Hand-over after the visit to a land-survey contractor. Their crews map quarries, forestry and farmland, and they want 60 battery-electric fixed-wing survey drones a year.

**Flight.** Two hours at 12 m/s, with radio contact out to 5 km. Payload is up to 1.5 kg. Their flying permit stops at 5 kg take-off mass. Crews travel by airliner, so no battery may exceed 100 Wh.

**Payload.** The usual one is a mapping camera: 62 × 76 × 44 mm body, 380 g, 1/4-20 tripod thread. It looks straight down and must stay level. They also own instrument boxes up to 335 × 125 × 160 mm. Payloads are changed in the field and should not need ballast.

**Launch and landing.** They keep their catapult. Its hook takes a 6 mm pin with 4.5 mm clear between two 8 mm collars and pulls with up to 400 N. Allow 10 g on everything carried. Landing is on the belly in dry grass or stubble; allow 5 g. Hands and stubble must be kept off the blade tips.

**Size.** Span up to 2.2 m, length up to 1.2 m, height up to 350 mm for the van's shelf. Taken apart, no piece may be longer than 1.2 m.

**Repair.** Wing tips hit the ground now and then. That should not break the fuselage, and a crew must be able to change a wing outdoors with hand tools.

**Money.** They will pay about €9,000 each without the camera. We can put €15,000 into tooling, once.

**Our side.** We are a small-batch sheet-plastics and light machining shop. We have no laminating room, so glass or carbon mouldings are out. Two people will assemble these, so joints should locate themselves.

**Design reasoning**

## What flight, catapult and ground ask

- **Lift:** 5 kg is 49 N. At 12 m/s the dynamic pressure is 88 Pa, so 0.69 m² of wing flies at a lift coefficient of 49 / (88 × 0.69) = 0.81. The front pair, with 61% of the lift on half the area, needs 0.99; its margin to the stall must be worked out and tested.
- **Energy:** two 99 Wh packs stay under the airline limit and give 198 Wh. Two hours therefore leave 99 W for everything.
- **Launch:** 400 N on the pin, 98 N from 1 kg of packs, 147 N from 1.5 kg of payload, about 30 N from each wing.
- **Landing:** 1.5 kg × 5 g is about 75 N on the payload's tray, 50 N on the battery tray.

## The payload bay decides the wings

| Question | Option | Verdict |
|---|---|---|
| Lift | One wing: 0.69 m² at 2.2 m span needs a 314 mm mean chord | Its root, about 40 mm thick in this section, would have to stack over the payload at the centre of gravity |
| | Two equal wing pairs, 172 mm mean chord | Chosen: the bay lies between their joiners |
| Propeller | Open, at the tail | Blade tips unguarded |
| | In a ring at the tail | Chosen, despite the ring's weight |
| Steering | Fixed ring, fin and rudder above it | The ring already stands about 306 mm high; 44 mm remain |
| | Ring and motor swivel | Chosen: no tail fin, one servo |
| Hull | Injection-moulded halves | Tools for halves nearly 1 m long exceed €15,000 |
| | Sheet formed over routed moulds | Chosen |

The front pair sits high and the rear pair low. Packs, power board and autopilot lie in the nose. I estimate the centre of gravity at station 445 (mm from the nose) and the neutral point at 460; both need testing. The camera hangs at 417, so changing it hardly moves the balance.

## A thin hull on a plywood skeleton

The hull is two 1 mm ABS halves, split down the middle so that each leaves its mould. Strips 16 mm wide back the seam. Inside stand six plywood frames, 3 mm thick. Four of them take the decks' tabs in slots, which sets their places and suits two assemblers. The hatch sill's shoulders meet the packs at about mid-height and take the 98 N at launch into the skin.

The launch pin is 6 mm stainless steel. With the hook at the far end of its neck, 400 N × 9 mm = 3.6 N m bends it. Over a section modulus of 21 mm³ that is 170 MPa, below the roughly 240 MPa yield of 303. An aluminium block behind the front frame carries the pin, so the pull presses the block against the frame.

A printed skid takes the landing. The camera port clears the line from skid to tail by less than 1 mm and will touch in grass, so two ribs in the belly cover carry that push to its flanks.

## Wings meant to fold at the joint first

Each wing has 0.5 mm ABS skins on a 5 mm spruce spar and plywood ribs. A full foam core would take about 7 litres, some 0.2 kg even at 30 kg/m³. Three 2 mm foam stringers cut the upper skin's unsupported panels near the root from about 100 mm to under 30 mm. Buckling stress goes with the inverse square of that width, so it rises more than tenfold.

One aluminium joiner, 12 × 5 mm, passes through the fuselage for each pair. An 8.5 mm hole near each root is its weak point:

- It yields at 276 MPa × 77 mm³ = 21 N m and folds at 276 × 90 mm³ = 25 N m. That takes 27 N at the tip, which bends the spar at the joiner's end with 27 N × 803 mm = 21.7 N m: 61 MPa without the skins' help. Spruce breaks at about 70 MPa, so a thicker spar may be needed.
- The centre of gravity lies nearer to the front pair, which therefore carries about 61% of the lift. At 5 kg that is 14.9 N per g on each front wing, 384 mm outboard of the hole: 5.7 N m. The front joiner thus holds to about 3.7 g.

At launch a wing swings aft with 30 N × 377 mm = 11 N m. Joiner and incidence pin, 62 mm apart, turn this into 182 N. An M3 lock screw in each wing carries it.

## Drives against their loads

| Axis | Needs | Has |
|---|---|---|
| Wing surface, ±20° | Full dynamic pressure on 0.028 m², 15 mm from the hinge: 0.04 N m | 0.4 N m rated, 0.8 peak |
| Ring yaw, ±10° | Full dynamic pressure on 264 × 128 mm, 87 mm from the pivot: 0.26 N m | 1 N m rated, 2.1 peak |
| Gimbal, ±15° | 380 g camera 5 mm out of balance: 0.02 N m | 0.06 N m |
| Propeller | About 5 N of drag at a lift-to-drag ratio of 10 | 15 N thrust, not shown yet: to be measured at 12 m/s |

Yaw uses a 13 mm servo arm and a 36 mm tiller. At full thrust, 10° gives 15 N × sin 10° = 2.6 N sideways, about 460 mm behind the centre of gravity. A pin in a slot of the tail deck stops the ring at about 11°.

The pivot shaft runs in two 10 × 19 × 5 bearings, 86 mm apart. At launch the 0.43 kg nacelle (estimate) pushes with 42 N, 46.5 mm above the upper bearing: 2.0 N m. Over 85 mm³ that is 23 MPa; 7075-T6 yields at about 500 MPa.

The 228 mm propeller clears the ring by 2.7 mm. The ring has two 0.5 mm skins over a foam lip, and a 2 mm hole vents and drains the hollow.

## Materials and processes at 60 a year

| Pieces | Material | Process and what it asks |
|---|---|---|
| Hull halves, hatch, belly cover, seam strips, ring skins | ABS | Vacuum-formed, trimmed; draft, no undercuts |
| Wing skins | ABS | Laser-cut, bent hot; straight lines along the span |
| Frames, decks, ribs | Plywood | Laser-cut; flat, with tabs and slots |
| Main spars | Spruce | Laser-cut along the grain |
| Stringers; ring core | Rigid foam | Laser-cut; turned |
| Root ribs, wing boxes, lugs, skid | ASA | Printed; no tool for awkward shapes |
| Ring's struts | PETG | Printed, layers along the struts |
| Nose cap, tail hatch | Resin | Printed |
| Joiners | 6061-T6 | Laser-cut, drilled, tapped |
| Hardpoint, tiller, pivot head | 6061-T6 | Milled |
| Pivot post, propeller adapter | 6061-T6 | Turned |
| Pivot shaft; motor plate | 7075-T6 | Turned; laser-cut |
| Gimbal brackets | 5052-H32 | Laser-cut, one bend each |

Bought: packs, motor, propeller, speed controller, servos, gimbal motors, autopilot, radios, bearings and screws.

## Leads

The motor's three leads follow the port sill, rise through the pylon and loop outside it, so the ring can turn. The antenna's lead crosses to the starboard sill. Servo leads cross the bay's roof. Each wing's plug hangs on a slack lead and carries no load. The speed controller hangs over two belly vents; its air leaves through slots in the tail hatch.

## Building and servicing

The skeleton is assembled and wired while open, then the halves close round it. The nacelle, payload and wings follow, and the propeller goes on last. To change a wing, a crew undoes one screw, draws the wing off and pulls its plug. A folded joiner comes out once the opposite wing's screw is undone too. With the belly cover off, the payload leaves downward on its tray after six screws and its plugs.

## Against the brief

| Target | Verdict |
|---|---|
| Span, length, height | Met: 2000, 1055, about 310 mm; allowed are 2200, 1200, 350 mm |
| Longest piece 1.2 m | Met: fuselage with ring, 1055 mm |
| Battery under 100 Wh | Met, with almost no margin: rated 99 Wh each, and 14.8 V × 6.75 Ah gives 99.9 Wh |
| 5 kg with 1.5 kg payload | Missed. The budget is 3.5 kg empty, or 4.1 kg with gimbal and camera. My estimate of the pieces is 4.1 kg empty: 4.7 kg with the camera, 5.6 kg at full payload. Sheet plastic and plywood cost this. At least 5.6 + 0.5 − 5 = 1.1 kg, third pack included, must come off them, besides what the grids and the larger bay add, and their strength be worked out again. Would the contractor accept less payload? Even with the camera alone, 4.7 + 0.5 − 5 = 0.2 kg and that addition must come off |
| Two hours | Missed: 198 Wh / 100 W = 1.98 h, without reserve, and 100 W is hopeful. Drag takes 5 N × 12 m/s = 60 W; if motor and propeller lose half, that draws 120 W, and the electronics about 15 W: 198 Wh / 135 W = 1.5 h. A third full pack must join in: 297 Wh / 135 W = 2.2 h, still without reserve or the grids' drag. The power is to be tested first; the pack's place and its effect on the balance have to be worked out |
| Mapping camera, kept level | Thread fits; levelling to be tested |
| Boxes 335 × 125 × 160 mm | Missed: about 137 mm high under the tray, but about 116 mm where the edges of a 125 mm wide box meet the cover's ribs; the belly opening is about 230 mm long. The bay must grow by at least 160 − 116 = 44 mm in height to clear the ribs, downward because the front wing box lies close over its roof (306 + 44 = 350 mm uses up the shelf, so the ribs must be cut lower), and bay and opening past 335 mm in length behind the launch pin's block. The speed controller must make way, and the hull's strength then has to be worked out |
| No ballast | To be tested. In the longer bay, behind the pin's block that ends at station 310, a box has its middle at 310 + 335 / 2 = 478 or further aft. That is behind the neutral point, and the grids weigh on the tail too: packs and wings must be placed anew |
| Catapult hook | The neck fits: 6 mm thick, 4.5 mm long. The skid stands only 2 to 3 mm ahead of it, so the hook must reach the pin from behind; to be tested, and if it cannot, the skid must be cut back |
| 400 N and 10 g; 5 g landing | Pin and pivot hold by calculation; the glued structure is to be tested |
| Guarded blade tips | Met at the rim; the 2.7 mm gap is to be tested under load. Fingers and stubble still get in at the open ends: each needs a grid, the rear one screwed on after the propeller, and the thrust and flying time they cost a test |
| Tip strike, wing change | Hand tools suffice; the folding joint is to be tested. Its hole yields only to blows up or down: what gives way when the ground drags a tip aft must be worked out, so that it isn't the fuselage |
| 5 km radio | To be tested; the plastic hull lets the antenna stand inside |
| €9,000, €15,000 tooling | Not costed: pieces, hours and moulds must be priced before release. Formed sheet, laser-cut plywood and bought drives serve both |

The model below has no grids, third pack, larger bay or lighter structure yet, nor packs and wings placed to balance them. All of these hold up its release: the grids for the crews' fingers, the rest because the hull's moulds are paid for once.

design.py (build123d, millimetres) builds the pieces and their assembly, and ends with product, the parts list, where each made piece names the folder of its shop programs. Its other words: bodies: what moves as one, the first standing still; joins: how the copies of a body hold; joints: a tree, each at 0 in the pose drawn; loops: pins that close a linkage; cables: drawn only; order: each copy with the way it comes from, and how far; show: about six seconds of the product at work; yearly: how many are made in a year; spec: the ratings, loads, sizes and flows of such a product; drives: what moves each axis; tools: tool points with their payload; balances: it walks, flies, swims or balances. Part 1 of 4:

FILE: design.py
"""The fuselage is drawn in the aircraft's axes: x aft from the nose (the station), y to starboard, z up."""

import functools
import math
from bisect import bisect
from collections import namedtuple

from build123d import *


PORT, STARBOARD = -1, 1
SIDES = (PORT, STARBOARD)
CRAFT = Rot(0, 0, 90)  # the aircraft's axes in the shop's: port wing to +x, nose to -y
GLUE = 0.1  # bond line between cut faces
BEAD = 0.15  # bond line on a printed face or inside a formed shell
PLY = 3  # frames and decks
M2_CLEAR, M25_CLEAR, M3_CLEAR = 2.4, 2.9, 3.4
INSERT_HOLE, INSERT_LENGTH = 4, 4  # M3 heat-set insert
SLIP, GRIP, LEAD_IN = 0.02, 0.03, 0.3  # play of a shaft in a reamed bore; interference of a press fit; chamfer of seats and journals
PILOT = 1.7  # for a 2.2 tapping screw
UP = (Align.CENTER, Align.CENTER, Align.MIN)
DOWN = (Align.CENTER, Align.CENTER, Align.MAX)

# ---- Hull: station, half width, keel, spine, height of the widest line, fullness above and below it
HULL = [
    (0, 1, 75, 77, 76, 2, 2),
    (1, 3.5, 73, 79.5, 76, 2, 2),
    (3, 6.5, 70.5, 83, 76, 2, 2),
    (10, 13.5, 63.5, 92, 76, 2, 2),
    (30, 27.5, 51.5, 110, 76, 2, 2.1),
    (60, 43.5, 40, 131, 76, 2, 2.2),
    (110, 61, 28, 160, 76, 2.05, 2.4),
    (180, 77, 18, 187, 76, 2.2, 2.7),
    (260, 87, 11, 204, 76, 2.45, 3),
    (340, 92, 7, 209, 76, 2.65, 3.2),
    (420, 93, 5, 207, 74, 2.65, 3.3),
    (500, 91, 4, 197, 70, 2.5, 3.3),
    (580, 86, 4, 180, 62, 2.3, 3.3),
    (660, 78, 6, 152, 52, 2.15, 3.2),
    (740, 70, 7, 117, 44, 2.1, 3),
    (820, 62, 7, 84, 37, 2.1, 3),
    (880, 56, 7, 60, 32, 2.3, 3),
    (915, 52, 8, 45, 28, 2.5, 3),
    (935, 44, 13, 36, 25, 2.5, 2.8),
    (945, 28, 19, 30, 25, 2.4, 2.4),
]
HULL_END = HULL[-1][0]
HULL_DRAFT = 0.03  # each half leans in from the centre seam
SHELL = 1
SEAM, TRIM = 0.08, 0.5  # half the bond line between the two halves; how far each is formed past it
STRIP, STRIP_WIDTH = 0.8, 16  # strips inside the seam, on which both halves lap
FORE_KEEL, AFT_KEEL, SPINE = (36, 276), (570, 920), (218, 820)  # their stations
STUB_EDGE = 4  # the root fairings' trailing edges are thickened so much
CAP_X = 8  # the nose cap ends here
PYLON = [(30, 776, 16.5), (138, 882, 15)]  # height, leading edge, half thickness
PYLON_THICKEST, PYLON_END, PYLON_TOP, PYLON_BLEND = 903, 923, 128, 1.5

# ---- Hatch and belly cover, seen from the side: station, height
COVER_GAP = 0.5
LAND, RECESS = 6, SHELL + BEAD  # the shell steps in round each opening, and its panel lies on that land
RAMP = 2  # the sheet slopes down to the land over this width
HATCH, HATCH_RADII = [(31, 154), (55, 102), (110, 102), (177, 111), (220, 218)], [6, 300, 6]
COVER, COVER_RADII = [(319, -10), (339, 72), (581, 60), (563, -10)], [9, 9]
HATCH_SCREW = (121, 122)
COVER_SCREWS = [(372, 36), (537, 31)]
LUG_PAD, LUG_DEPTH, LUG_FACE = 9, 7, 1.35  # behind each of these screws; its face under the skin's
HATCH_LUG, COVER_LUG, LUG_TENON = 9, 12, 4  # their widths, and the tenon by which each stands in its sill
COVER_RIBS, COVER_RIB_TOP = (377, 454), 28  # inside the cover, before and behind the port
TAIL_WINDOW, TAIL_WINDOW_RADIUS = [(891, 14), (924, 17), (924, 35), (891, 40)], 6  # at the tiller, to starboard
TAIL_HATCH, TAIL_HATCH_LAP, OUTLETS, OUTLET = 1.5, 3, (899, 906, 913), (13, 3)  # its slots let the cooling air out
SCRIBE_AT, SCRIBE = (456, 74), (10, 1, 0.3)  # the short line over the cover on each flank: station, height; length, width, depth
PORT_X, PORT_D, PORT_APERTURE, PORT_Z, PORT_HEIGHT = 417, 66, 58, 2, 6.5  # camera port; it stays over the line from skid to tail
PORT_FLANGE_D, PORT_FLANGE, WINDOW_D, WINDOW_SEAT, WINDOW_THICK, WINDOW_LEDGE = 70, 1.5, 62, 62.3, 2, 1.5
SWITCH_AT, SWITCH_PLATE, SWITCH_SCREWS, SWITCH_SLOT = (310, 125), (36, 12, 1), 28, (12, 6.5)  # arming switch, port side
STROBE_X, STROBE_DEPTH = 470, SHELL + GLUE + STRIP + 2 * BEAD  # white light on the spine, under its strip
LIGHT_D, LIGHT_HOLE, LIGHT_BASE = 6, 6.3, 12  # navigation lights

# ---- Skid and catapult hardpoint
SKID_FRONT, SKID_REAR = (240, 10.5, 6), (320, 0, 18)  # station, height of the sole, half width
SKID_NOTCH = (298, 10)  # from this station aft, half width
SKID_SCREWS = [(290, -6), (290, 6)]
VENTS, VENT_D = [(315, -5.5), (315, 5.5)], 6
HOOK_X, HOOK_D, HOOK_HEAD, HOOK_LENGTH = 304, 6, (8, 2), 9
HOOK_COLLAR, HOOK_HOLE, HOOK_SPIGOT, HOOK_THREAD, HOOK_RELIEF, HOOK_SLOT = 4.5, 8.5, 13.5, (5, 23), (3.8, 1.3), (1, 0.8)
HARDPOINT, HARDPOINT_Z, HARDPOINT_BOLTS, HARDPOINT_THREAD = (30, 24, 14), 13, (14, 10), 7  # block; bolt spacing and height in it
BED_WIDTH = 32  # of the bed that bonds it to the skin

# ---- Frames (station of the front face) and decks (height of the underside)
NOSE_FRAME, HATCH_FRAME, FRONT_FRAME, BAY_FRAME, REAR_FRAME, TAIL_FRAME = 30, 214, 277, 618, 716, 790
TRAY_Z, SHELF_Z, HATCH_SILL_Z, BAY_SILL_Z, ROOF_Z = 45, 61, 90, 74, 146
RIM = 12  # width of ring frames and sills
TAB, TAB_PITCH = 14, 44  # two tabs at each end of a deck
TRAY_FRONT, TRAY_WIDTH = 80, 120
SHOULDER, SHOULDER_Y = 18, 20  # the hatch sill's four shoulders hold the packs at the height of their middle
HOLES_Z = ROOF_Z + 16  # of the front frame's holes for leads
ROOF_OPENING = (356, 546, 80)  # from, to, width
AVIONICS = (343, 557, 108)  # the removable tray under it, for the payload and its electronics
AVIONICS_SCREWS = [(x, y) for x in (349, 460, 551) for y in (-47, 47)]
TEE_FLANGE, TEE_BARREL = (12, 1), (4, 2.8)  # M3 tee nuts take them

# ---- Electrics. They lie as far forward as the nose allows, to balance the aircraft ahead of its neutral point at station 460.
PACK, PACK_X, PACK_GAP, PACK_PLAY = (78, 42, 74), 133, 1, 0.3  # 4S2P of 18650 cells
PANEL_Z, PANEL_Y, PACK_SOCKET_Z, FUSE_Z = 138, 20, 150, 171  # the hatch frame's head carries a socket and a fuse for each pack
PANEL_BODY, PANEL_FLANGE, PANEL_SCREWS, PANEL_POCKET = (16, 8.2, 8), (34, 14, 4), 25, 7.5
XT60_TONGUE, XT60_PITCH, FUSE = (14, 6.5), 7.2, (10.9, 3.6, 16.3)  # the fuse is a mini blade, ISO 8820-3
STRAP_WIDTH, STRAP_THICK = 20, 1.2
BOARD, BOARD_CORNER, BOARD_Z, BOARD_HOLES, STANDOFF = (100, 70, 1.6), 3, 103, (92, 62), 10  # upright on the front frame, facing the hatch
SOCKETS = {"pack 1": (-42, -9.5), "pack 2": (-42, 9.5), "motor": (24, 27), "front port": (-33, -29), "front starboard": (-21, -29), "switch": (-10, -29),
           "rear port": (2, -29), "rear starboard": (14, -29), "yaw": (25, -29), "light": (35, -29), "autopilot": (44, -8), "payload": (44, 14)}  # on the board
XT60_PADS = 8  # inboard of the middle of the three power sockets
AUTOPILOT, AUTOPILOT_X, FOAM_PAD = (40, 54, 15), 198, 3
GNSS, GNSS_X = (32, 32, 12), 318
AUTOPILOT_SOCKETS, DRIVER_SOCKETS = 7, 4
GIMBAL_DRIVER, GIMBAL_DRIVER_X = (36, 36, 9), 522
ESC, ESC_X, ESC_FINS = (62, 28, 11), 313, (8, 1, 5, 8)  # it hangs across, over the vents; fins: count, thickness, pitch, height
ESC_STRAP, ESC_STRAP_Y = 8, 24
RADIO, RADIO_AT = (52, 28, 11), (248, -34)
RECEIVER, RECEIVER_AT = (32, 16, 7), (238, 0)
ANTENNA, ANTENNA_AT, ANTENNA_FOOT = (4, 90), (636, 30), (9, 6)  # upright on the rear deck; its foot: flange, spigot
NOSE_CAMERA, NOSE_CAMERA_Z, NOSE_LENS, NOSE_CAMERA_SCREWS = (14, 14, 14), 79, (8, 14), 9
PITOT_D, PITOT_Z, PITOT_LENGTH = 2, 69.5, 14  # its mouth stands clear of the chin, level with the nose's tip
STATIC_AT, STATIC_LENGTH, STATIC_FLANGE = (250, 62), 9, (7, 0.6)  # a flush static port in each flank, bonded inside the skin

# ---- Wings. In a wing's own axes x runs aft from its joiner, y outboard from the centre plane, z up from the lower skin.
Pair = namedtuple("Pair", "name station height lead_centre lead_tip root toe stub blend fin")
FRONT = Pair("Front", 284, 169, 218, 163, 73, 8, (46, 20, 36, 3, 26), 4, ((1.5, 5), (8, 17), (35, 30), (65, 35), (94, 36)))
REAR = Pair("Rear", 723, 26, 656, 804, 78, -3, (28, 24, 10, 9, 3), 2, ((1.5, 5), (13, 24), (36, 40), (62, 44), (86, 29)))
# stub: the root fairing's depth, and its flare forward, aft, up and down; blend: its fillet to the hull; fin: the tip plate's crest from the leading edge
PAIRS = (FRONT, REAR)
WINGS = [(pair, side) for pair in PAIRS for side in SIDES]
DIHEDRAL = 3
SOLE_PITCH = -1.8  # of the flat lower skin; the chord then lies level
TIP, TIP_PLATE = 998, 3
CHORD_CENTRE, CHORD_TIP = 213, 131
ROOT_GAP = 0.3
SKIN = 0.5
BACK = {aft: (aft, (100 - aft) / 4.5) for aft in (64, 81.8, 82, 82.6, 87, 100)}  # the flat rear of the upper surface, in per cent of the chord: aft, up
HINGE = BACK[82]
Skin = namedtuple("Skin", "corners radii lifts")  # a skin's inner face: corners in per cent of the chord, their radii, how far each flat stands out
UPPER = Skin([(8, 1.2), (-1, 2.1), (2.3, 5.4), (6.5, 7.6), (12.5, 9.2), (20, 10.25), (26, 10.5), (35, 10.5), (49, 9.8), BACK[64], BACK[81.8]],
             [1.4, 9, 28, 58, 90, 90, 240, 220, 200], [-SKIN - 0.05] + [0] * 9)
LOWER = Skin([(81.8, 0), (20, 0), (3.5, 1.65)], [250], [0, 0])
FLAP_UPPER = Skin([BACK[82.6], BACK[100]], [], [0.05])
FLAP_LOWER = Skin([(100, 0), (84, 0), HINGE, BACK[87]], [0.6, 0.6], [0, -0.8, -SKIN])
FLAP_GAP, FLAP_THROW = 1.5, 20
TAPE, TAPE_Y, TAPE_BED = (890, 14, 0.05), 543, 0.07  # hinge film on the upper skin; it bends over the gap of 1 mm and more
SPAR_AT, SPAR_HEIGHT, SPAR_THICK = 30, 10.5, 5  # place and height in per cent of the chord
HINGE_SPAR_AT, WEB = 81.2, 1.5  # hinge spar and ribs
RIBS = (201, 400, 600, 800)
STRINGERS = ((43, 995), (56, 955), (70, 995))  # foam webs that back both skins: per cent of the chord, outer end
STRINGER, STRINGER_FROM, HALVING = 2, 106, 0.2  # thickness, inner end, play where they cross the ribs
SERVO_BAY = (186, 12.6)  # the two forward ones bridge the servo: as far out, so high
WIRE_WAY = 49.5  # between them, in per cent of the chord
ROOT_RIB, ROOT_GUSSET = 3, 24
LIGHT_AT = (975, 56.5)  # on the front wings: y, per cent of the chord

# ---- Wing joint, in the joiner's axes: origin under its middle
# At launch each wing swings aft with 11 N m: the joiner ties left to right with 180 N through the lock screws, and the pin props them apart.
JOINER_Z, JOINER_THICK, JOINER_DEPTH, JOINER_FLAT, JOINER_REACH = 7.6, 5, 12, 75, 195
JOINER_PLAY, SLEEVE_WALL, BOX_REACH, BOX_ARM, BOX_END = 0.2, 1.2, 70, 46, 4.9
BOX_TENON, BOX_TENON_Y = (12, 7), 49  # two stand in the frame before each wing box
BOX_BAR = (1.6, 8)  # ties the ends of its arms
SHEAR_HOLE = 8.5  # the joiner carries 21 N m here and folds at 25, before a spar breaks
PIN_X, PIN_Z, PIN_D, PIN_REACH, PIN_CHAMFER = 62, 5, 6, 101, 0.5
LOCK_Y, LOCK_SEAT, LOCK_BORE, LOCK_HOLE, LOCK_BOSS = 180, 18.6, 3.2, 6.5, 11  # the screw draws the sleeve onto the tapped joiner and stands in both its walls
PLUG_X, PLUG_Z, PLUG, PLUG_TONGUE = 30, 7, (12, 8, 10), (8, 4, 6)
SOCKET_FLANGE, PLUG_ROOM = (16, 11, 1.2), 0.8  # the plug hangs on its lead, and the root rib clears it and the socket all round
BIGHT = ((22, 102), (27, 113), (38, 109), (44, 99), (52, 108))  # the slack of that lead in the root bay: x, y

# ---- Linkages, in the hinge's axes: x aft, y along the hinge, z up
LINK_Y, LINK_LENGTH, ARM_LENGTH, LEVER_THICK = 132, 70, 13, 2
HORN_HOLE, HORN_BASE, HORN_TAB = (8, -19.5), (5.5, 21), (7, 19)
ARM_SLOT = (40, 5)
CLEVIS_LENGTH, CLEVIS_PIN, CLEVIS_THREAD, ROD_LENGTH, LEVER_HOLE = 20, 1.5, 8, 40, 1.6
COUPLER, LOCK_NUT = (3.2, 12), 1.6  # the brass sleeve on each wing's rod, behind the lock nut
WING_SERVO, YAW_SERVO, YAW_EAR_THICK = (30, 10, 32), (35, 15, 29), 2.5
SERVO_AXIS, SERVO_NECK, SERVO_EAR = 7.5, 4, 5.5  # axis from the case's end; arm over the case; ear length
SERVO_WELL, SERVO_RIM, SERVO_LEDGE, SERVO_BRIDGE = (43, 33), 1.2, 3, 4.5  # a wing servo's frame
SERVO_COVER_GAP = 0.2  # round the flush cover under it
YAW_LINK, YAW_ROD, YAW_ROD_HOLE = 265, (4, 10), 9  # from the rear deck to the tiller; its tube's diameter and threaded ends
YAW_ROD_LENGTH = YAW_LINK - LINK_LENGTH + ROD_LENGTH

# ---- Nacelle. Its axes have their origin where the pivot meets the thrust line.
THRUST_CANT = 0.5
NACELLE = Pos(905, 0, 174) * Rot(0, -THRUST_CANT, 0)
YAW = 10
SHROUD_END = 150
SHROUD_SKIN, SKIN_FROM, CORE_END, CORE_RADIUS = 0.5, 24, 44, 130.9  # two skins over a foam ring that forms the lip
SHROUD_OUTSIDE = ([(20, 132), (100, 130.4), (146, 120.6), (156, 110.6)], [430, 14])  # corners as station and radius, and their radii
SHROUD_INSIDE = ([(20, 129), (44, 117), (156, 115.2)], [75])  # the duct narrows by 1 degree
SHROUD_RADIUS = SHROUD_OUTSIDE[0][0][1]
SHROUD_VENT, SHROUD_VENT_X = 2, CORE_END + 4  # the hollow between the skins breathes and drains through this hole
STRUTS, STRUT_FROM, STRUT_TO, STRUT_THICK, STRUT_EDGE = 3, 26, 50, 5, 2.6
STRUT_FOOT, STRUT_PAD = 16, 3  # width and thickness of the pad on each strut's end
HUB_D, HUB_BORE, HUB_BOLTS = 39, 32, 23.5
MOTOR_FACE, MOTOR_D, MOTOR_LENGTH, MOTOR_SHAFT, MOTOR_CROSS, MOTOR_PLATE = 17, 35, 36, (5, 23), (19, 25), 4
ADAPTER_X, ADAPTER_BODY, ADAPTER_FLANGE, ADAPTER_STUD, ADAPTER_BORE, ADAPTER_SCREW = 27, (14, 28), (20, 3), (6, 22), 16, 7
ADAPTER_CHAMFER, ADAPTER_THREAD = 0.7, 15
PROP_D, PROP_PITCH, PROP_HUB, PROP_ANGLE = 228, 152, (22, 11), 0
PROP_X = ADAPTER_X + ADAPTER_BODY[1] + ADAPTER_FLANGE[1]
BEARING = (10, 19, 5)  # 6800
POST_D, POST_BORE, POST_SEAT, POST_FOOT, POST_TOP = 22, 17, BEARING[1] - SLIP, -135, -44
POST_WAIST, POST_COLLAR = 19, 12  # its diameter between the bearings; length of its ends
SHAFT_D, SHAFT_BORE, SHAFT_FOOT, SHAFT_TOP, SPACER, SPACER_BORE = 12, 6, -147, -30, (12.6, 2), 10.1
JOURNAL = BEARING[0] - SLIP
FLAT_Y, FLAT_WIDTH, FLAT_SCREW = 4.5, 4, 6  # a set screw on a flat clocks head and tiller to the shaft
LEAD_HOLE, LEAD_X = 10, 886  # the motor's leads come up through the pylon's cap
TIE, TIE_Z, TIE_LEADS = (2.5, 1), -27, (12.4, -20)  # a cable tie holds them to the motor plate, clear of the bell
HEAD_WIDTH, HEAD_HEIGHT, HEAD_BOLTS, HEAD_THREAD = 20, 12, 11, 9  # the block on top of the shaft
CLAMP_AT, CLAMP_END, SLIT = 9, 14, 1  # head and tiller are slit clamps: screw and end of the ears from the shaft
TILLER_LENGTH, TILLER_HUB, TILLER_ARM = 36, (20, 9), 8
TILLER_Z = POST_FOOT - SPACER[1] - TILLER_HUB[1]
DECK_Z, STOP_RADIUS, STOP_ANGLE, STOP_PIN, STOP_SLOT = -132, 24, 10.5, (5, 18), 5.6  # the tiller's pin runs in a slot of the tail deck

# ---- Gimbal over the camera port
GIMBAL = Pos(PORT_X, 0, 62)
GIMBAL_TILT = 15
CAMERA_Z, ROLL_Y = 6, 9  # the camera's body over the axes and the roll axis beside the lens: both axes then balance
BRACKET, CARRIER, BRACKET_WIDTH = 2, 3, 36  # sheet of cradle and yoke, and of the carrier; each is bent at a radius of its thickness
GIMBAL_MOTOR, ROTOR_BOLTS, STATOR_BOLTS, GIMBAL_BORE = (35, 16), 16, 25, 7
BUSH_WALL, BUSH_FLANGE = 0.8, (1.2, 1)
CAMERA, LENS = (62, 76, 44), (48, 26)
CRADLE_Y, YOKE_X = 44, 52  # the faces that carry the pitch and the roll rotor
ISOLATOR, ISOLATOR_THREAD, ISOLATOR_GRID = (10, 10), 3.6, (64, 56)
TRIPOD_D, TRIPOD_SCREW = 6.35, 6.35  # 1/4-20 UNC x 1/4 in, through the cradle into a tripod socket to ISO 1222
CARRIER_Z = ROOF_Z - PLY - ISOLATOR[1] - GIMBAL.position.Z


# ================================================================ Outlines
def shifted(points, lifts):
    """A polyline with each of its flats moved to the left by its lift."""
    ways = [(Vector(b) - Vector(a)).normalized() for a, b in zip(points, points[1:])]
    lefts = [Vector(-way.Y, way.X) for way in ways]
    corners = [Vector(points[0]) + lefts[0] * lifts[0]]
    for k, point in enumerate(points[1:-1]):
        slide = (lifts[k + 1] - lifts[k] * lefts[k].dot(lefts[k + 1])) / ways[k].dot(lefts[k + 1])
        corners.append(Vector(point) + lefts[k] * lifts[k] + ways[k] * slide)
    return [*corners, Vector(points[-1]) + lefts[-1] * lifts[-1]]


def rounded(points, radii):
    """The lines and arcs of a polyline whose inner corners are rounded; radius 0 leaves one sharp."""
    points = [Vector(p) for p in points]
    edges, start = [], points[0]
    for before, corner, after, radius in zip(points, points[1:], points[2:], radii):
        back, on = (before - corner).normalized(), (after - corner).normalized()
        reach = radius / math.tan(math.radians(back.get_angle(on)) / 2)
        edges.append(Edge.make_line(start, corner + back * reach))
        start = corner + on * reach
        if radius:
            edges.append(Edge.make_tangent_arc(corner + back * reach, -back, start))
    return [*edges, Edge.make_line(start, points[-1])]


def closed(edges):
    return Face(Wire([*edges, Edge.make_line(edges[-1] @ 1, edges[0] @ 0)]))


def band(x0, x1, y0, y1, radius=0):
    """A rectangle by its limits."""
    with BuildSketch() as sketch:
        with Locations(((x0 + x1) / 2, (y0 + y1) / 2)):
            RectangleRounded(x1 - x0, y1 - y0, radius) if radius else Rectangle(x1 - x0, y1 - y0)
    return sketch.face()


def sided(plane, side):
    """A starboard plane for either side."""
    flip = lambda v: Vector(v.X, side * v.Y, v.Z)
    return Plane(flip(plane.origin), flip(plane.x_dir), flip(plane.z_dir))


# ================================================================ The fuselage's skin
@functools.cache
def hull_row(x):
    """The hull's sizes at station x, on smooth curves through its rows."""
    spread = lambda s: math.sqrt(max(s, 0)) - math.sqrt(HULL_END + 3 - s)  # opens out the round ends
    knots = [spread(row[0]) for row in HULL]
    k = min(max(bisect(knots, spread(x)) - 1, 0), len(knots) - 2)

    def slope(i, j):
        steps = [(knots[n + 1] - knots[n], HULL[n + 1][j] - HULL[n][j]) for n in (i - 1, i) if 0 <= n < len(knots) - 1]
        return sum(rise / run**2 for run, rise in steps) / sum(1 / run for run, _ in steps)

    h = knots[k + 1] - knots[k]
    t = (spread(x) - knots[k]) / h
    return [(1 - t) ** 2 * ((1 + 2 * t) * HULL[k][j] + t * h * slope(k, j)) + t**2 * ((3 - 2 * t) * HULL[k + 1][j] + (t - 1) * h * slope(k + 1, j))
            for j in range(1, 7)]


def hull_point(x, turn):
    """The starboard skin at station x, turn degrees round from the keel to the spine."""
    half, keel, spine, mid, above, below = hull_row(x)
    out, down = math.sin(math.radians(turn)), math.cos(math.radians(turn))
    power, high = (below, mid - keel) if down > 0 else (above, spine - mid)
    full = (abs(out) ** power + abs(down) ** power) ** (-1 / power)
    y = half * full * out
    return Vector(x, y, mid - (high - HULL_DRAFT * y) * full * down)


def hull_normal(x, turn):
    return (hull_point(x, turn + 0.5) - hull_point(x, turn - 0.5)).cross(hull_point(x + 0.02, turn) - hull_point(x - 0.02, turn)).normalized()


def hull_seat(x, z, side=STARBOARD):
    """A plane on the skin at station x and height z, its z axis outward and its x axis level and aft."""
    low, high = 0, 180
    while high - low > 0.001:
        turn = (low + high) / 2
        low, high = (turn, high) if hull_point(x, turn).Z < z else (low, turn)
    out = hull_normal(x, turn)
    return sided(Plane(hull_point(x, turn), (out.Y, -out.X, 0), out), side)


def hull_wire(x, inset=0):
    """The section at station x, inset from the skin."""
    points = []
    for turn in range(0, 181, 12):
        source = x
        for _ in range(5 if inset else 1):
            point = hull_point(source, turn) - hull_normal(source, turn) * inset
            source = min(max(source + 0.8 * (x - point.X), 0.05), HULL_END)
        points.append(Vector(x, point.Y if turn % 180 else 0, point.Z))
    ways = [Vector(0, 1, HULL_DRAFT) * points[1].Y, Vector(0, -1, HULL_DRAFT) * points[-2].Y]
    half = Edge.make_spline(points, ways, parameters=list(range(len(points))), scale=False)
    return Wire([half, half.mirror(Plane.XZ)])


@functools.cache
def hull(inset=0, start=0, end=HULL_END):
    """The fuselage as a solid between two stations; its sections crowd toward nose and tail."""
    first, last = (math.acos(1 - 2 * x / HULL_END) for x in (start, end))
    count = max(6, round((last - first) * 12))
    between = [HULL_END * (1 - math.cos(first + (last - first) * k / count)) / 2 for k in range(1, count)]
    return Solid.make_loft([hull_wire(x, inset) for x in (start, *between, end)])


def inner_hull(inset):
    return hull(inset, 4 * SHELL, HULL_END - SHELL)


def hull_section(x, inset):
    """A frame's outline: across the aircraft and up."""
    return Plane.YZ.offset(x).to_local_coords(Face(hull_wire(x, inset)))


def hull_plan(plane, inset=SHELL + BEAD):
    """A deck's outline where the plane cuts the hull, in the plane's axes."""
    return plane.to_local_coords((hull(inset, NOSE_FRAME, PYLON_END) & (plane * band(-1000, 1000, -150, 150))).face())


def pylon_wire(z, inset=0):
    """The pylon's level section at height z."""
    (z0, lead0, half0), (z1, lead1, half1) = PYLON
    share = (z - z0) / (z1 - z0)
    lead, half = lead0 + (lead1 - lead0) * share + inset * 1.5, half0 + (half1 - half0) * share - inset
    end = PYLON_END - inset
    points = [(lead, 0, z), ((lead + PYLON_THICKEST) / 2, half * 0.84, z), (PYLON_THICKEST, half, z), (end, 0, z)]
    side = Edge.make_spline([Vector(p) for p in points], [Vector(2, half * 1.2), Vector(2, -half * 2.2)], parameters=[0, 1, 2, 3], scale=False)
    return Wire([side, side.mirror(Plane.XZ)])


def stub_points(pair, share):
    """The wing's root section, moved inboard by a share of the stub's depth and flared to meet the hull: x and z round the outline."""
    depth, fore, aft, up, down = pair.stub
    lean, flare = depth * share * HULL_DRAFT * 1.5, share**2
    outline = [edge @ (k / 40) for edge in airfoil(pair, pair.root) for k in range(41)]
    nose = min(range(len(outline)), key=lambda k: outline[k].X)
    points = []
    for turn in range(-180, 180, 15):
        along, rise = (1 - math.cos(math.radians(turn))) / 2, math.sin(math.radians(turn))
        surface, x = outline[nose:] if turn > 0 else outline[nose::-1], outline[nose].X + along * (outline[0].X - outline[nose].X)
        k = min(bisect([point.X for point in surface], x), len(surface) - 1)
        spot = surface[k - 1] + (surface[k] - surface[k - 1]) * ((x - surface[k - 1].X) / (surface[k].X - surface[k - 1].X))
        y = root_y(pair, spot.X)
        spot = foil(pair, y, 0) + (spot - foil(pair, pair.root, 0)) * (chord(y) / chord(pair.root))
        blunt = STUB_EDGE * along**8 * (0.2 if turn == -180 else 0.8 if turn < 0 else -0.2)
        swell = lean + (up * flare if turn > 0 else down * math.tanh(2 * share) * (1 - along**6))
        points.append(Vector(spot.X + (lean + aft * flare) * along - (lean + fore * flare) * (1 - along),
                             spot.Y - blunt + depth * share * math.tan(math.radians(DIHEDRAL)) + math.copysign(abs(rise) ** 0.7, rise) * swell))
    return points


def stub(pair, inset=0):
    """The starboard root fairing, part of the fuselage's shell."""
    depth, wires = pair.stub[0], []
    for k in range(9):
        share = (inset + (depth - inset / 2) * k / 8) / depth
        points, further = stub_points(pair, share), stub_points(pair, share + 0.01)
        section = []
        for before, point, after, moved in zip([points[-1], *points], points, [*points[1:], points[0]], further):
            outward = (after - before).normalized().rotate(Axis.Z, 90)
            inner = point - outward * inset * math.hypot(1, (moved - point).dot(outward) / (0.01 * depth))
            section.append(Vector(inner.X, root_y(pair, inner.X) - ROOT_GAP - depth * share, inner.Y))
        nose = len(section) // 2
        ways = [(section[1] - section[-1]) * 0.85, (section[nose + 1] - section[nose - 1]) * 0.75]
        sides = ((section[:nose + 1], ways), ([*section[nose:], section[0]], ways[::-1]))
        wires.append(Wire([Edge.make_spline(side, ends, parameters=list(range(nose + 1)), scale=False) for side, ends in sides]))
    return Solid.make_loft(wires).moved(wing_place(pair))


def recess(corners, radii, inset):
    """What is sunk into the hull round an opening, on each side; its edge ramps down to the land."""
    with BuildPart() as sunk:
        add(opening(corners, radii, -1.5 * RAMP - inset / 4))
        add(inner_hull(RECESS + inset), mode=Mode.SUBTRACT)
        split(bisect_by=Plane.XZ, keep=Keep.BOTTOM)
        land = sunk.faces().filter_by(GeomType.BSPLINE).sort_by(SortBy.AREA)[-1]
        chamfer(land.edges().filter_by(lambda edge: edge.center().Y > TRIM), 1.5 * RAMP, 1.5 * RECESS, reference=land)
        mirror(about=Plane.XZ)
    return sunk.part


@functools.cache
def half_body(inset=0):
    """The starboard half of hull, stubs and pylon as it is formed, with the recesses for hatch and cover; with inset, the room inside it."""
    with BuildPart() as body:
        add(hull(inset, 4 * inset, HULL_END - inset))
        add(Solid.make_loft([pylon_wire(row[0] - inset, inset) for row in PYLON], ruled=True))
        fillet(body.edges(Select.NEW), PYLON_BLEND + inset)
        for pair in PAIRS:
            add(stub(pair, inset))
            fillet(body.edges(Select.NEW), pair.blend + inset)
        for corners, radii in ((HATCH, HATCH_RADII), (COVER, COVER_RADII)):
            add(recess(corners, radii, inset), mode=Mode.SUBTRACT)
        split(bisect_by=Plane.XZ.offset(0 if inset else TRIM), keep=Keep.BOTTOM)
    return body.part


def inside_of(corners, inset):
    """An opening's corners, moved inward."""
    sense = math.copysign(1, (Vector(corners[1]) - Vector(corners[0])).cross(Vector(corners[2]) - Vector(corners[1])).Z)
    return shifted(corners, [sense * inset] * len(corners))


def opening_edges(corners, radii, inset=0):
    return rounded(inside_of(corners, inset), [radius - inset for radius in radii])


def opening(corners, radii, inset=0):
    """Hatch or belly opening as a prism right through the fuselage."""
    return Solid.extrude(Plane.XZ.offset(-120) * closed(opening_edges(corners, radii, inset)), (0, -240, 0))


def root_windows(pair):
    """What passes the root face, as outlines in station and height: joiner, pin and socket."""
    at, socket = joiner_place(pair).position, (plug_place(pair, STARBOARD) * Pos(0, 0, -SHELL / 2)).position
    with BuildSketch() as windows:
        with Locations((at.X, at.Z + JOINER_DEPTH / 2)):
            RectangleRounded(JOINER_THICK + 2, JOINER_DEPTH + 1.6, 1.8)
        with Locations((at.X + PIN_X, at.Z + PIN_Z)):
            Circle(PIN_D / 2 + GLUE)
        with Locations((socket.X, socket.Z)):
            RectangleRounded(PLUG[0] + 0.6, PLUG[1] + 0.8, 2)
    return windows.sketch


def tail_window(inset=0):
    with BuildSketch() as window:
        Polygon(*TAIL_WINDOW, align=None)
        fillet(window.vertices(), TAIL_WINDOW_RADIUS)
        if inset:
            offset(amount=-inset)
    return window.sketch


def scribe_floor():
    """The scribed line's floor is level on the router's table."""
    return hull_seat(*SCRIBE_AT).origin.Y - SCRIBE[2]


def switch_window():
    with BuildSketch() as window:
        with Locations(SWITCH_AT):
            RectangleRounded(*SWITCH_SLOT, 2)
    return window.sketch


def shell_holes(side):
    """Holes drilled in a fuselage half: planes on the skin, z outward, and diameters."""
    belly = lambda x, y: Plane((x, y, hull_row(x)[1]), z_dir=(0, 0, -1))
    holes = [(belly(x, y), d) for places, d in ((SKID_SCREWS, M3_CLEAR), (VENTS, VENT_D)) for x, y in places if y * side > 0]
    holes += [(belly(HOOK_X, 0), HOOK_HOLE), (strobe_seat(), LIGHT_HOLE), (hull_seat(*STATIC_AT, side), PITOT_D + 2 * GLUE)]
    return holes + [(Plane(place), M2_CLEAR) for place in switch_screws() if side == PORT]


def strobe_seat():
    return Plane(hull_point(STROBE_X, 180), (0, 1, 0), hull_normal(STROBE_X, 180))


def switch_screws():
    return [hull_seat(*SWITCH_AT, PORT).location * Pos(end * SWITCH_SCREWS / 2, 0, 0) for end in SIDES]


# ================================================================ The wings' sections and axes
def wing_place(pair, side=STARBOARD):
    return Pos(pair.station, 0, pair.height) * Rot(side * DIHEDRAL, 0, 0) * Rot(0, SOLE_PITCH, 0)


def joiner_place(pair):
    return Pos(pair.station, 0, pair.height + JOINER_Z)


def joiner_in_wing(pair):
    return wing_place(pair).inverse() * joiner_place(pair)


def socket_plane(pair):
    """On the fuselage's root face, where the wing's socket sits."""
    face = root_plane(pair, -ROOT_GAP)
    spot = face.to_local_coords((joiner_in_wing(pair) * Pos(PLUG_X, root_y(pair, PLUG_X), PLUG_Z)).position)
    return face.shift_origin(face.from_local_coords((spot.X, spot.Y)))


def plug_place(pair, side):
    return wing_place(pair, side) * sided(socket_plane(pair), side).location


def chord(y):
    return CHORD_CENTRE + (CHORD_TIP - CHORD_CENTRE) * y / TIP


def foil(pair, y, aft, up=0):
    """x and z of a point of the wing's section at y, given in per cent of the chord."""
    lead = pair.lead_centre + (pair.lead_tip - pair.lead_centre) * y / TIP
    return Vector(lead - pair.station + aft * chord(y) / 100, up * chord(y) / 100)


def wing_point(pair, y, aft, up=0):
    point = foil(pair, y, aft, up)
    return Vector(point.X, y, point.Y)


def across(y):
    """The plane of a wing's section at y."""
    return Plane.XZ.offset(-y)


def root_plane(pair, outboard=0):
    return Plane((0, pair.root, 0), Vector(1, 0, 0).rotate(Axis.Z, pair.toe), Vector(0, 1, 0).rotate(Axis.Z, pair.toe)).offset(outboard)


def root_y(pair, x):
    return pair.root + x * math.tan(math.radians(pair.toe))


def skin_corners(pair, y, skin, lift=0):
    return shifted([foil(pair, y, *corner) for corner in skin.corners], [own + lift for own in skin.lifts])


def skin_section(pair, y, skin):
    inner, outer = (rounded(skin_corners(pair, y, skin, lift), [r + lift for r in skin.radii]) for lift in (0, SKIN))
    return across(y) * Face(Wire([*inner, Edge.make_line(inner[-1] @ 1, outer[-1] @ 1), *outer[::-1], Edge.make_line(outer[0] @ 0, inner[0] @ 0)]))


def wing_room(pair, y, inset=GLUE):
    """The room between a wing's skins at y, from the nose to the hinge; it clears the lap under the nose."""
    sole = shifted([foil(pair, y, *corner) for corner in (*LOWER.corners[:2], (10, 1))], [-inset] * 2)
    return closed(rounded([*sole, *skin_corners(pair, y, UPPER, -inset)], [LOWER.radii[0] - inset, 0, 0, *(r - inset for r in UPPER.radii)]))


def airfoil(pair, y, grow=0):
    """The outside of the whole section at y, from the trailing edge forward below and back above."""
    corners = [foil(pair, y, *corner) for corner in (BACK[100], LOWER.corners[1], *UPPER.corners[1:-1], BACK[100])]
    return rounded(shifted(corners, [SKIN + grow] * len(corners)), [r + SKIN + grow for r in (*LOWER.radii, *UPPER.radii)])


def upper_seat(pair, y, aft):
    """A plane on the inner face of a flat of the upper skin: x outboard along it, z outward."""
    (a, a_up), (b, b_up) = next((p, q) for p, q in zip(UPPER.corners[1:], [*UPPER.corners[2:-1], BACK[100]]) if aft <= q[0])
    up = a_up + (b_up - a_up) * (aft - a) / (b - a)
    at = wing_point(pair, y, aft, up)
    span = wing_point(pair, TIP + 1, aft, up) - at
    return Plane(at, span, (wing_point(pair, y, b, b_up) - wing_point(pair, y, a, a_up)).cross(span))


def hinge_plane(pair, y=LINK_Y):
    """The hinge's axes at y; the hinge lies in the tape."""
    seat = upper_seat(pair, y, HINGE[0])
    aft = seat.x_dir.cross(Vector(0, 0, 1))
    return Plane(seat.origin + seat.z_dir * (SKIN + TAPE_BED + TAPE[2] / 2), aft, aft.cross(seat.x_dir))


def servo_axis(pair):
    """Where a wing servo's output crosses the plane of its linkage, in the hinge's axes."""
    z = BEAD + SERVO_RIM + WING_SERVO[1] / 2 - hinge_plane(pair).origin.Z
    return Vector(HORN_HOLE[0] - math.sqrt(LINK_LENGTH**2 - (z - ARM_LENGTH - HORN_HOLE[1]) ** 2), 0, z)


def spar_plane(pair, aft, thick):
    """A spar's axes: x outboard along the sole from the centre plane, y up."""
    start, end = wing_point(pair, 0, aft), wing_point(pair, TIP, aft)
    return Plane(start, end - start, (end - start).cross(Vector(0, 0, 1))).offset(-thick / 2)


def upper_holes(pair):
    """Seats and diameters of the holes in an upper skin: for the lock screw, and in front for the light."""
    lock = (joiner_in_wing(pair) * Pos(0, LOCK_Y, LOCK_SEAT + 3)).position
    seats = [(upper_seat(pair, lock.Y, (lock.X - foil(pair, lock.Y, 0).X) * 100 / chord(lock.Y)), LOCK_HOLE)]
    return seats + [(upper_seat(pair, *LIGHT_AT), LIGHT_HOLE)] * (pair is FRONT)


def sole_plane(pair, x=0):
    """On a lower skin's inner face, in line with the linkage and x aft of the hinge."""
    hinge = hinge_plane(pair)
    return Plane(Vector(hinge.origin.X, hinge.origin.Y, 0) + hinge.x_dir * x, hinge.x_dir, (0, 0, 1))


def servo_hatch():
    """What a servo's cover closes, from under the servo's output."""
    middle, half = WING_SERVO[0] / 2 - SERVO_AXIS, SERVO_WELL[0] / 2 + SERVO_LEDGE
    return band(middle - half, middle + half, ARM_SLOT[1] / 2, SERVO_NECK + (WING_SERVO[2] + SERVO_WELL[1]) / 2 + SERVO_LEDGE)


def servo_opening(pair):
    """The arm's slot, and beside it the hatch through which the servo is changed."""
    with BuildSketch() as hole:
        with Locations((-2, 0)):
            Rectangle(*ARM_SLOT)
        add(servo_hatch())
        fillet(hole.vertices(), 1)
    return [(sole_plane(pair, servo_axis(pair).X) * hole.face()).outer_wire()]


def horn_slot(pair):
    return [(sole_plane(pair) * band(HORN_TAB[0] - GLUE, HORN_TAB[1] + GLUE, -LEVER_THICK / 2 - GLUE, LEVER_THICK / 2 + GLUE)).outer_wire()]


# ================================================================ Fuselage
def make_fuselage_half(side):
    with BuildPart() as shell:
        add(half_body())
        add(half_body(SHELL), mode=Mode.SUBTRACT)
        split(bisect_by=Plane.XZ.offset(-SEAM), keep=Keep.BOTTOM)
        split(bisect_by=Plane.YZ.offset(CAP_X))
        add([opening(inside_of(HATCH, LAND), HATCH_RADII), opening(inside_of(COVER, LAND), COVER_RADII)], mode=Mode.SUBTRACT)
        with Locations((PYLON_THICKEST, 0, PYLON_TOP)):
            Box(100, 100, 30, align=UP, mode=Mode.SUBTRACT)
        for pair in PAIRS:
            extrude(across(pair.root - 8) * root_windows(pair), 30, dir=(0, 1, 0), mode=Mode.SUBTRACT)
        with BuildSketch(across(scribe_floor())):
            with Locations(SCRIBE_AT):
                SlotOverall(*SCRIBE[:2], rotation=90)
        extrude(amount=-SHELL, mode=Mode.SUBTRACT)
        if side == PORT:
            extrude(across(70) * switch_window(), 30, dir=(0, 1, 0), mode=Mode.SUBTRACT)
            mirror(about=Plane.XZ, mode=Mode.REPLACE)
        else:
            extrude(across(30) * tail_window(), 30, dir=(0, 1, 0), mode=Mode.SUBTRACT)
        for seat, d in shell_holes(side):
            with Locations(seat):
                Cylinder(d / 2, 8, mode=Mode.SUBTRACT)
    return shell.part


def panel(corners, radii, screws):
    """The piece of the hull's skin that closes an opening."""
    with BuildPart() as skin:
        add(hull())
        add(opening(corners, radii, COVER_GAP), mode=Mode.INTERSECT)
        add(inner_hull(SHELL), mode=Mode.SUBTRACT)
        with Locations(*(hull_seat(*screw, side) for screw in screws for side in SIDES)):
            Cylinder(M3_CLEAR / 2, 8, mode=Mode.SUBTRACT)
    return skin.part


def make_nose_hatch():
    with BuildPart() as hatch:
        add(panel(HATCH, HATCH_RADII, [HATCH_SCREW]))
    return hatch.part


def make_belly_cover():
    with BuildPart() as cover:
        add(panel(COVER, COVER_RADII, COVER_SCREWS))
        with Locations((PORT_X, 0, 0)):
            Cylinder(PORT_D / 2 + GLUE, 30, mode=Mode.SUBTRACT)
    return cover.part


def make_cover_rib(x):
    """Carries a landing's push on the port out to the cover's flanks."""
    narrow = x if x < PORT_X else x + PLY
    with BuildPart() as rib:
        with BuildSketch():
            add(hull_section(narrow, SHELL + BEAD) & band(-100, 100, 0, COVER_RIB_TOP))
            add(hull_section(narrow, RIM), mode=Mode.SUBTRACT)
        extrude(amount=PLY)
    return rib.part


def make_seam_strip(stations):
    """Lies in the frames' notches along keel or spine."""
    with BuildPart() as strip:
        with BuildSketch(Plane.XY.offset(HULL[0][4])):
            add(band(*stations, -STRIP_WIDTH / 2, STRIP_WIDTH / 2))
        extrude(amount=150 if stations == SPINE else -80)
        if stations == AFT_KEEL:
            split(bisect_by=Plane.XY.offset(HULL[-1][4]), keep=Keep.BOTTOM)
        add(inner_hull(SHELL + GLUE), mode=Mode.INTERSECT)
        add(inner_hull(SHELL + GLUE + STRIP), mode=Mode.SUBTRACT)
        if stations == SPINE:
            with Locations(strobe_seat()):
                Cylinder(LIGHT_HOLE / 2, 8, mode=Mode.SUBTRACT)
    return strip.part


def make_tail_hatch():
    """Its rim is taped on the skin and its middle stands in the window."""
    tail = lambda inset: hull(inset, TAIL_WINDOW[0][0] - 10, TAIL_WINDOW[1][0] + 10)
    with BuildPart() as under_rim:
        extrude(across(0) * tail_window(-TAIL_HATCH_LAP), 60, dir=(0, 1, 0))
        add(tail(-BEAD), mode=Mode.INTERSECT)
    with BuildPart() as hatch:
        extrude(across(0) * tail_window(2 * BEAD), 60, dir=(0, 1, 0))
        add(tail(-BEAD - TAIL_HATCH / 2), mode=Mode.INTERSECT)
        add(tail(SHELL), mode=Mode.SUBTRACT)
        thicken(under_rim.faces().filter_by(GeomType.BSPLINE).sort_by(SortBy.AREA)[-1], TAIL_HATCH)
        with BuildSketch(across(0)):
            with Locations(*((x, hull_row(x)[3] - 2) for x in OUTLETS)):
                SlotOverall(*OUTLET, rotation=90)
        extrude(amount=-60, mode=Mode.SUBTRACT)
    return hatch.part


def make_nose_cap():
    with BuildPart() as cap:
        add(hull(0, 0, CAP_X - GLUE))
        extrude(Face(hull_wire(CAP_X, SHELL + GLUE)).moved(Pos(-0.5, 0, 0)), 3.5, dir=(1, 0, 0))  # spigot
        with BuildSketch(Plane.YZ.offset(-1)):
            with Locations((0, NOSE_CAMERA_Z)):
                Circle(NOSE_LENS[0] / 2 + BEAD)
            with Locations((0, PITOT_Z)):
                Circle(PITOT_D / 2 + GLUE)
        extrude(amount=2 * CAP_X, mode=Mode.SUBTRACT)
    return cap.part


def lug_plane(screw, side=STARBOARD):
    """A lug's axes: on the skin at its screw, x level and outward, y up."""
    seat = hull_seat(*screw, side)
    out = Vector(seat.z_dir.X, seat.z_dir.Y, 0)
    return Plane(seat.origin, out, out.cross(Vector(0, 0, 1)))


def lug_foot(screw, deck):
    """Where the skin meets the sill's face, in the lug's axes."""
    return lug_plane(screw).to_local_coords(hull_seat(screw[0], deck).origin)


def lug_mortise(screw, deck, width):
    """The slot for a starboard lug's tenon, in a sill's plan."""
    plane, middle = lug_plane(screw), lug_foot(screw, deck).X - (RIM + 3) / 2
    plan = Plane((plane.origin.X, plane.origin.Y, 0), plane.x_dir, (0, 0, 1))
    return plan * band(middle - LUG_TENON / 2 - BEAD, middle + LUG_TENON / 2 + BEAD, -width / 2 - BEAD, width / 2 + BEAD)


def make_lug(screw, deck, width):
    """Reaches from a sill, whose face is at the height deck, to behind a screw of hatch or cover."""
    plane = lug_plane(screw)
    seat = plane.to_local_coords(hull_seat(*screw).origin + hull_seat(*screw).z_dir).normalized()
    along = seat.rotate(Axis.Z, 90) * LUG_PAD / 2
    face, back = seat * -LUG_FACE, seat * -(LUG_FACE + LUG_DEPTH)
    foot = lug_foot(screw, deck)
    if foot.Y < 0:
        along = -along
    with BuildPart() as lug:
        with BuildSketch() as outline:
            Polygon(face + along, face - along, back - along, back + along, (foot.X - RIM, foot.Y), (foot.X - 3, foot.Y), align=None)
            fillet(outline.vertices(), 1)
            with Locations((foot.X - (RIM + 3) / 2, foot.Y)):
                Rectangle(LUG_TENON, 2 * (PLY - 0.5))
        extrude(amount=width / 2, both=True)
        with Locations(Plane(face, z_dir=seat)):
            CounterBoreHole(M3_CLEAR / 2, INSERT_HOLE / 2, INSERT_LENGTH + 1, 2 * LUG_DEPTH)
    return lug.part


def make_camera_port():
    with BuildPart() as ring:
        Cylinder(PORT_D / 2, PORT_HEIGHT, align=UP)
        with Locations((0, 0, PORT_HEIGHT)):
            Cylinder(PORT_FLANGE_D / 2, PORT_FLANGE, align=UP)
        Cylinder(PORT_APERTURE / 2, 2 * PORT_HEIGHT, align=UP, mode=Mode.SUBTRACT)
        with Locations((0, 0, WINDOW_LEDGE)):
            Cylinder(WINDOW_SEAT / 2, 2 * PORT_HEIGHT, align=UP, mode=Mode.SUBTRACT)
        chamfer(ring.faces().sort_by(Axis.Z)[0].outer_wire().edges(), 0.5)
    return ring.part


def make_window():
    with BuildPart() as window:
        Cylinder(WINDOW_D / 2, WINDOW_THICK, align=UP)
    return window.part


def skid_plane():
    """The skid's sole, z into the skid."""
    run = Vector(SKID_REAR[0] - SKID_FRONT[0], 0, SKID_REAR[1] - SKID_FRONT[1])
    return Plane((SKID_REAR[0], 0, SKID_REAR[1]), run, run.cross(Vector(0, 1, 0)))

def skid_screws():
    """The heads lie just inside the sloping sole."""
    sole = skid_plane()
    return [Plane((x, y, sole.origin.Z + (x - sole.origin.X) * sole.x_dir.Z / sole.x_dir.X + 0.6), z_dir=(0, 0, -1)).location for x, y in SKID_SCREWS]


def make_skid():
    into_sole = skid_plane().location.inverse()
    length = SKID_REAR[0] - SKID_FRONT[0]
    with BuildPart() as skid:
        with BuildSketch() as plan:
            Polygon((-length, -SKID_FRONT[2]), (0, -SKID_REAR[2]), (0, SKID_REAR[2]), (-length, SKID_FRONT[2]), align=None)
            fillet(plan.vertices(), 4)
            add(band(SKID_NOTCH[0] - SKID_REAR[0], 10, -SKID_NOTCH[1], SKID_NOTCH[1], 5), mode=Mode.SUBTRACT)
        extrude(amount=14)
        add(hull(-BEAD, NOSE_FRAME, PYLON_END).moved(into_sole), mode=Mode.SUBTRACT)
        with Locations(*(into_sole * place for place in skid_screws())):
            CounterSinkHole(M3_CLEAR / 2, 3.4, 12, 90)
    return skid.part


def hardpoint_plan():
    return band(0, HARDPOINT[0], -HARDPOINT[1] / 2, HARDPOINT[1] / 2, 2)


def hardpoint_holes():
    return [(x - FRONT_FRAME - PLY, y) for x, y in ((HOOK_X, 0), *SKID_SCREWS)]


def make_hardpoint():
    """Bolted to the front frame and bonded on its bed; it takes the launch pin and the skid's screws."""
    pin, *skid = hardpoint_holes()
    with BuildPart() as block:
        with BuildSketch():
            add(hardpoint_plan())
            with Locations(pin):
                Circle(HOOK_D / 2, mode=Mode.SUBTRACT)
            with Locations(*skid):
                Circle(1.5, mode=Mode.SUBTRACT)
        extrude(amount=HARDPOINT[2])
        with BuildSketch(Plane.YZ):
            with Locations(*((side * HARDPOINT_BOLTS[0] / 2, HARDPOINT_BOLTS[1]) for side in SIDES)):
                Circle(1.5)
        extrude(amount=HARDPOINT_THREAD, mode=Mode.SUBTRACT)
    return block.part


def make_hardpoint_bed():
    """Fills the hollow between hardpoint and skin, and spreads the catapult's pull over the skin."""
    with BuildPart() as bed:
        with BuildSketch(Plane.XY.offset(HARDPOINT_Z)):
            add(band(FRONT_FRAME + PLY + GLUE, FRONT_FRAME + PLY + HARDPOINT[0], -BED_WIDTH / 2, BED_WIDTH / 2, 2))
            with Locations((HOOK_X, 0)):
                Circle(HOOK_HOLE / 2, mode=Mode.SUBTRACT)
            with Locations(*SKID_SCREWS):
                Circle(M3_CLEAR / 2, mode=Mode.SUBTRACT)
        extrude(amount=-HARDPOINT_Z)
        add(hull(SHELL + BEAD, NOSE_FRAME, PYLON_END), mode=Mode.INTERSECT)
    return bed.part


def make_launch_pin():
    """Its collar lies on z = 0; the spigot above it takes the bending, the thread only holds it in."""
    with BuildPart() as pin:
        Cylinder((HOOK_D - SLIP) / 2, HOOK_SPIGOT, align=UP)
        Cylinder(HOOK_RELIEF[0] / 2, HOOK_SPIGOT + HOOK_RELIEF[1], align=UP)
        with Locations((0, 0, HOOK_THREAD[1])):
            Cylinder(HOOK_THREAD[0] / 2, HOOK_THREAD[1] - HOOK_SPIGOT - HOOK_RELIEF[1], align=DOWN)
        Cylinder(HOOK_HEAD[0] / 2, HOOK_COLLAR, align=DOWN)
        Cylinder(HOOK_D / 2, HOOK_LENGTH, align=DOWN)
        with Locations((0, 0, -HOOK_LENGTH)):
            Cylinder(HOOK_HEAD[0] / 2, HOOK_HEAD[1], align=DOWN)
        chamfer(pin.edges().group_by(Axis.Z)[-1], 0.5)
        with Locations((0, 0, -HOOK_LENGTH - HOOK_HEAD[1])):
            Box(2 * HOOK_HEAD[0], *HOOK_SLOT, align=UP, mode=Mode.SUBTRACT)
    return pin.part


def make_switch_plate():
    with BuildPart() as plate:
        with BuildSketch():
            RectangleRounded(*SWITCH_PLATE[:2], 1.5)
            RectangleRounded(SWITCH_SLOT[0] - 1, 5, 1, mode=Mode.SUBTRACT)
            with GridLocations(SWITCH_SCREWS, 0, 2, 1):
                Circle(M2_CLEAR / 2, mode=Mode.SUBTRACT)
        extrude(amount=SWITCH_PLATE[2])
    return plate.part


# ---------------------------------------------------------------- Frames and decks
def frame(x, windows=(), decks=(), holes=(), cutouts=(), bead=BEAD):
    """A plywood frame, notched for the seam strips.

    windows: from and to across and in height; decks: heights of the slots for their tabs; holes: y, z, diameter; cutouts: faces.
    """
    narrow = x if x < PORT_X else x + PLY
    with BuildPart() as part:
        with BuildSketch():
            add(hull_section(narrow, SHELL + bead))
            for (start, end), z in ((FORE_KEEL, 0), (AFT_KEEL, 0), (SPINE, 250)):
                if start < x < end:
                    notch = band(-STRIP_WIDTH / 2 - BEAD, STRIP_WIDTH / 2 + BEAD, *sorted((z, hull_row(x)[3])))
                    add(notch - hull_section(narrow, SHELL + GLUE + STRIP + BEAD), mode=Mode.SUBTRACT)
            for limits in windows:
                add(hull_section(narrow, RIM + SHELL) & band(*limits), mode=Mode.SUBTRACT)
            with Locations(*((side * TAB_PITCH / 2, z + PLY / 2) for z in decks for side in SIDES)):
                if decks:
                    Rectangle(TAB + 2 * GLUE, PLY + 2 * GLUE, mode=Mode.SUBTRACT)
            for y, z, d in holes:
                with Locations((y, z)):
                    Circle(d / 2, mode=Mode.SUBTRACT)
            for face in cutouts:
                add(face, mode=Mode.SUBTRACT)
        extrude(amount=PLY)
    return part.part


def nose_camera_screws():
    return [(side * NOSE_CAMERA_SCREWS / 2, NOSE_CAMERA_SCREWS / 2) for side in SIDES]


def make_nose_frame():
    """It is wedged into the nose's taper."""
    screws = [(y, NOSE_CAMERA_Z + z, M2_CLEAR) for y, z in nose_camera_screws()]
    return frame(NOSE_FRAME, holes=[(0, NOSE_CAMERA_Z, 5), (0, PITOT_Z, 6), *screws], bead=GLUE / 2)


def panel_places(*heights):
    return [(side * PANEL_Y, z) for z in heights for side in SIDES]


def panel_screws():
    return [(y + end * PANEL_SCREWS / 2, z) for y, z in panel_places(PACK_SOCKET_Z, FUSE_Z) for end in SIDES]


def make_hatch_frame():
    wide, high = (size / 2 + 0.3 for size in PANEL_BODY[:2])
    return frame(HATCH_FRAME, [(-100, 100, TRAY_Z - GLUE, PANEL_Z)], holes=[(y, z, M3_CLEAR) for y, z in panel_screws()],
                 cutouts=[band(y - wide, y + wide, z - high, z + high, 1) for y, z in panel_places(PACK_SOCKET_Z, FUSE_Z)])


def board_posts():
    return [(y * BOARD_HOLES[0] / 2, BOARD_Z + z * BOARD_HOLES[1] / 2) for y in SIDES for z in SIDES]


def box_mortises(pair):
    foot = joiner_place(pair).position.Z - JOINER_PLAY - SLEEVE_WALL
    return [band(y - BOX_TENON[0] / 2 - BEAD, y + BOX_TENON[0] / 2 + BEAD, foot - BEAD, foot + BOX_TENON[1] + BEAD) for y in (-BOX_TENON_Y, BOX_TENON_Y)]


def make_front_frame():
    """Its two posts carry the power board; the leads pass beside them and over the roof."""
    bolts = [(side * HARDPOINT_BOLTS[0] / 2, HARDPOINT_Z + HARDPOINT_BOLTS[1], M3_CLEAR) for side in SIDES]
    inner, outer, top = (BOARD_HOLES[0] - RIM) / 2, (BOARD_HOLES[0] + RIM) / 2, ROOF_Z - 8
    windows = [(-100, -outer, TRAY_Z + 5, top), (-inner, inner, SHELF_Z + 10, top), (outer, 100, TRAY_Z + 5, top)]
    holes = [*bolts, *((y, z, M3_CLEAR) for y, z in board_posts()), *((y, HOLES_Z, 16) for y in (-44, -20, 20, 44))]
    return frame(FRONT_FRAME, windows, [TRAY_Z, SHELF_Z, ROOF_Z], holes, box_mortises(FRONT))


def deck_plane():
    """Rear deck and tail deck lie square to the nacelle's pivot; x is the station."""
    return Plane(NACELLE * Pos(0, 0, DECK_Z)).shift_origin(Axis.Z)


def deck_height(x):
    return deck_plane().from_local_coords((x, 0, 0)).Z


def make_bay_frame():
    deck = deck_height(BAY_FRAME)
    return frame(BAY_FRAME, [(-100, 100, 0, deck - 5), (-100, 100, deck + 9, ROOF_Z - 8)], [deck, ROOF_Z])


def aft_frame(x, cutouts=()):
    """Rear frame or tail frame: the yaw pushrod passes under its deck."""
    deck = deck_height(x)
    rod = (-TILLER_LENGTH, deck + TILLER_Z + LEVER_THICK / 2 - DECK_Z, YAW_ROD_HOLE)
    return frame(x, [(-100, 100, deck + 10, 200)], [deck], [rod, *((y, 22, 16) for y in (-14, 8, 30))], cutouts)


def make_rear_frame():
    return aft_frame(REAR_FRAME, box_mortises(REAR))


def make_tail_frame():
    return aft_frame(TAIL_FRAME)


def tabs(*frames):
    """A deck's tabs through frames, each given by its station and the way, fore (-1) or aft (1), that the tabs point."""
    return [band(x - (way > 0), x + PLY + (way < 0), y - TAB / 2, y + TAB / 2) for x, way in frames for y in (-TAB_PITCH / 2, TAB_PITCH / 2)]


def pack_stops():
    """Stations of the middles of the stops that hold the packs' feet."""
    return [PACK_X + end * ((PACK[0] + PLY) / 2 + PACK_PLAY) for end in SIDES]


def make_battery_tray():
    """Bonded to both flanks beside the packs; behind them it carries the autopilot and the radios."""
    strap_y = PACK[1] + PACK_GAP / 2 + STRAP_THICK / 2
    with BuildPart() as tray:
        with BuildSketch():
            add(hull_plan(Plane.XY.offset(TRAY_Z)) & band(TRAY_FRONT, FRONT_FRAME - GLUE, -TRAY_WIDTH / 2, TRAY_WIDTH / 2))
            add(tabs((FRONT_FRAME, 1)))
            with Locations((PACK_X, -strap_y), (PACK_X, strap_y)):
                SlotOverall(STRAP_WIDTH + 4, 3, mode=Mode.SUBTRACT)
            with Locations((PACK_X, 0)):
                with GridLocations(0, PACK[1], 1, 2):
                    RectangleRounded(56, 26, 8, mode=Mode.SUBTRACT)
            with Locations(RADIO_AT, (RADIO_AT[0], -RADIO_AT[1])):
                RectangleRounded(36, 18, 6, mode=Mode.SUBTRACT)
            with Locations((AUTOPILOT_X, 0)):
                RectangleRounded(22, 34, 6, mode=Mode.SUBTRACT)
            with Locations(*((x, 0) for x in pack_stops())):
                Rectangle(PLY + 2 * GLUE, 2 * TAB + 2 * GLUE, mode=Mode.SUBTRACT)
        extrude(amount=PLY)
    return tray.part


def make_pack_stop():
    with BuildPart() as stop:
        with BuildSketch():
            add([band(-30, 30, PLY, PLY + 18, 2), band(-TAB, TAB, 0, 2 * PLY)])
        extrude(amount=PLY)
    return stop.part
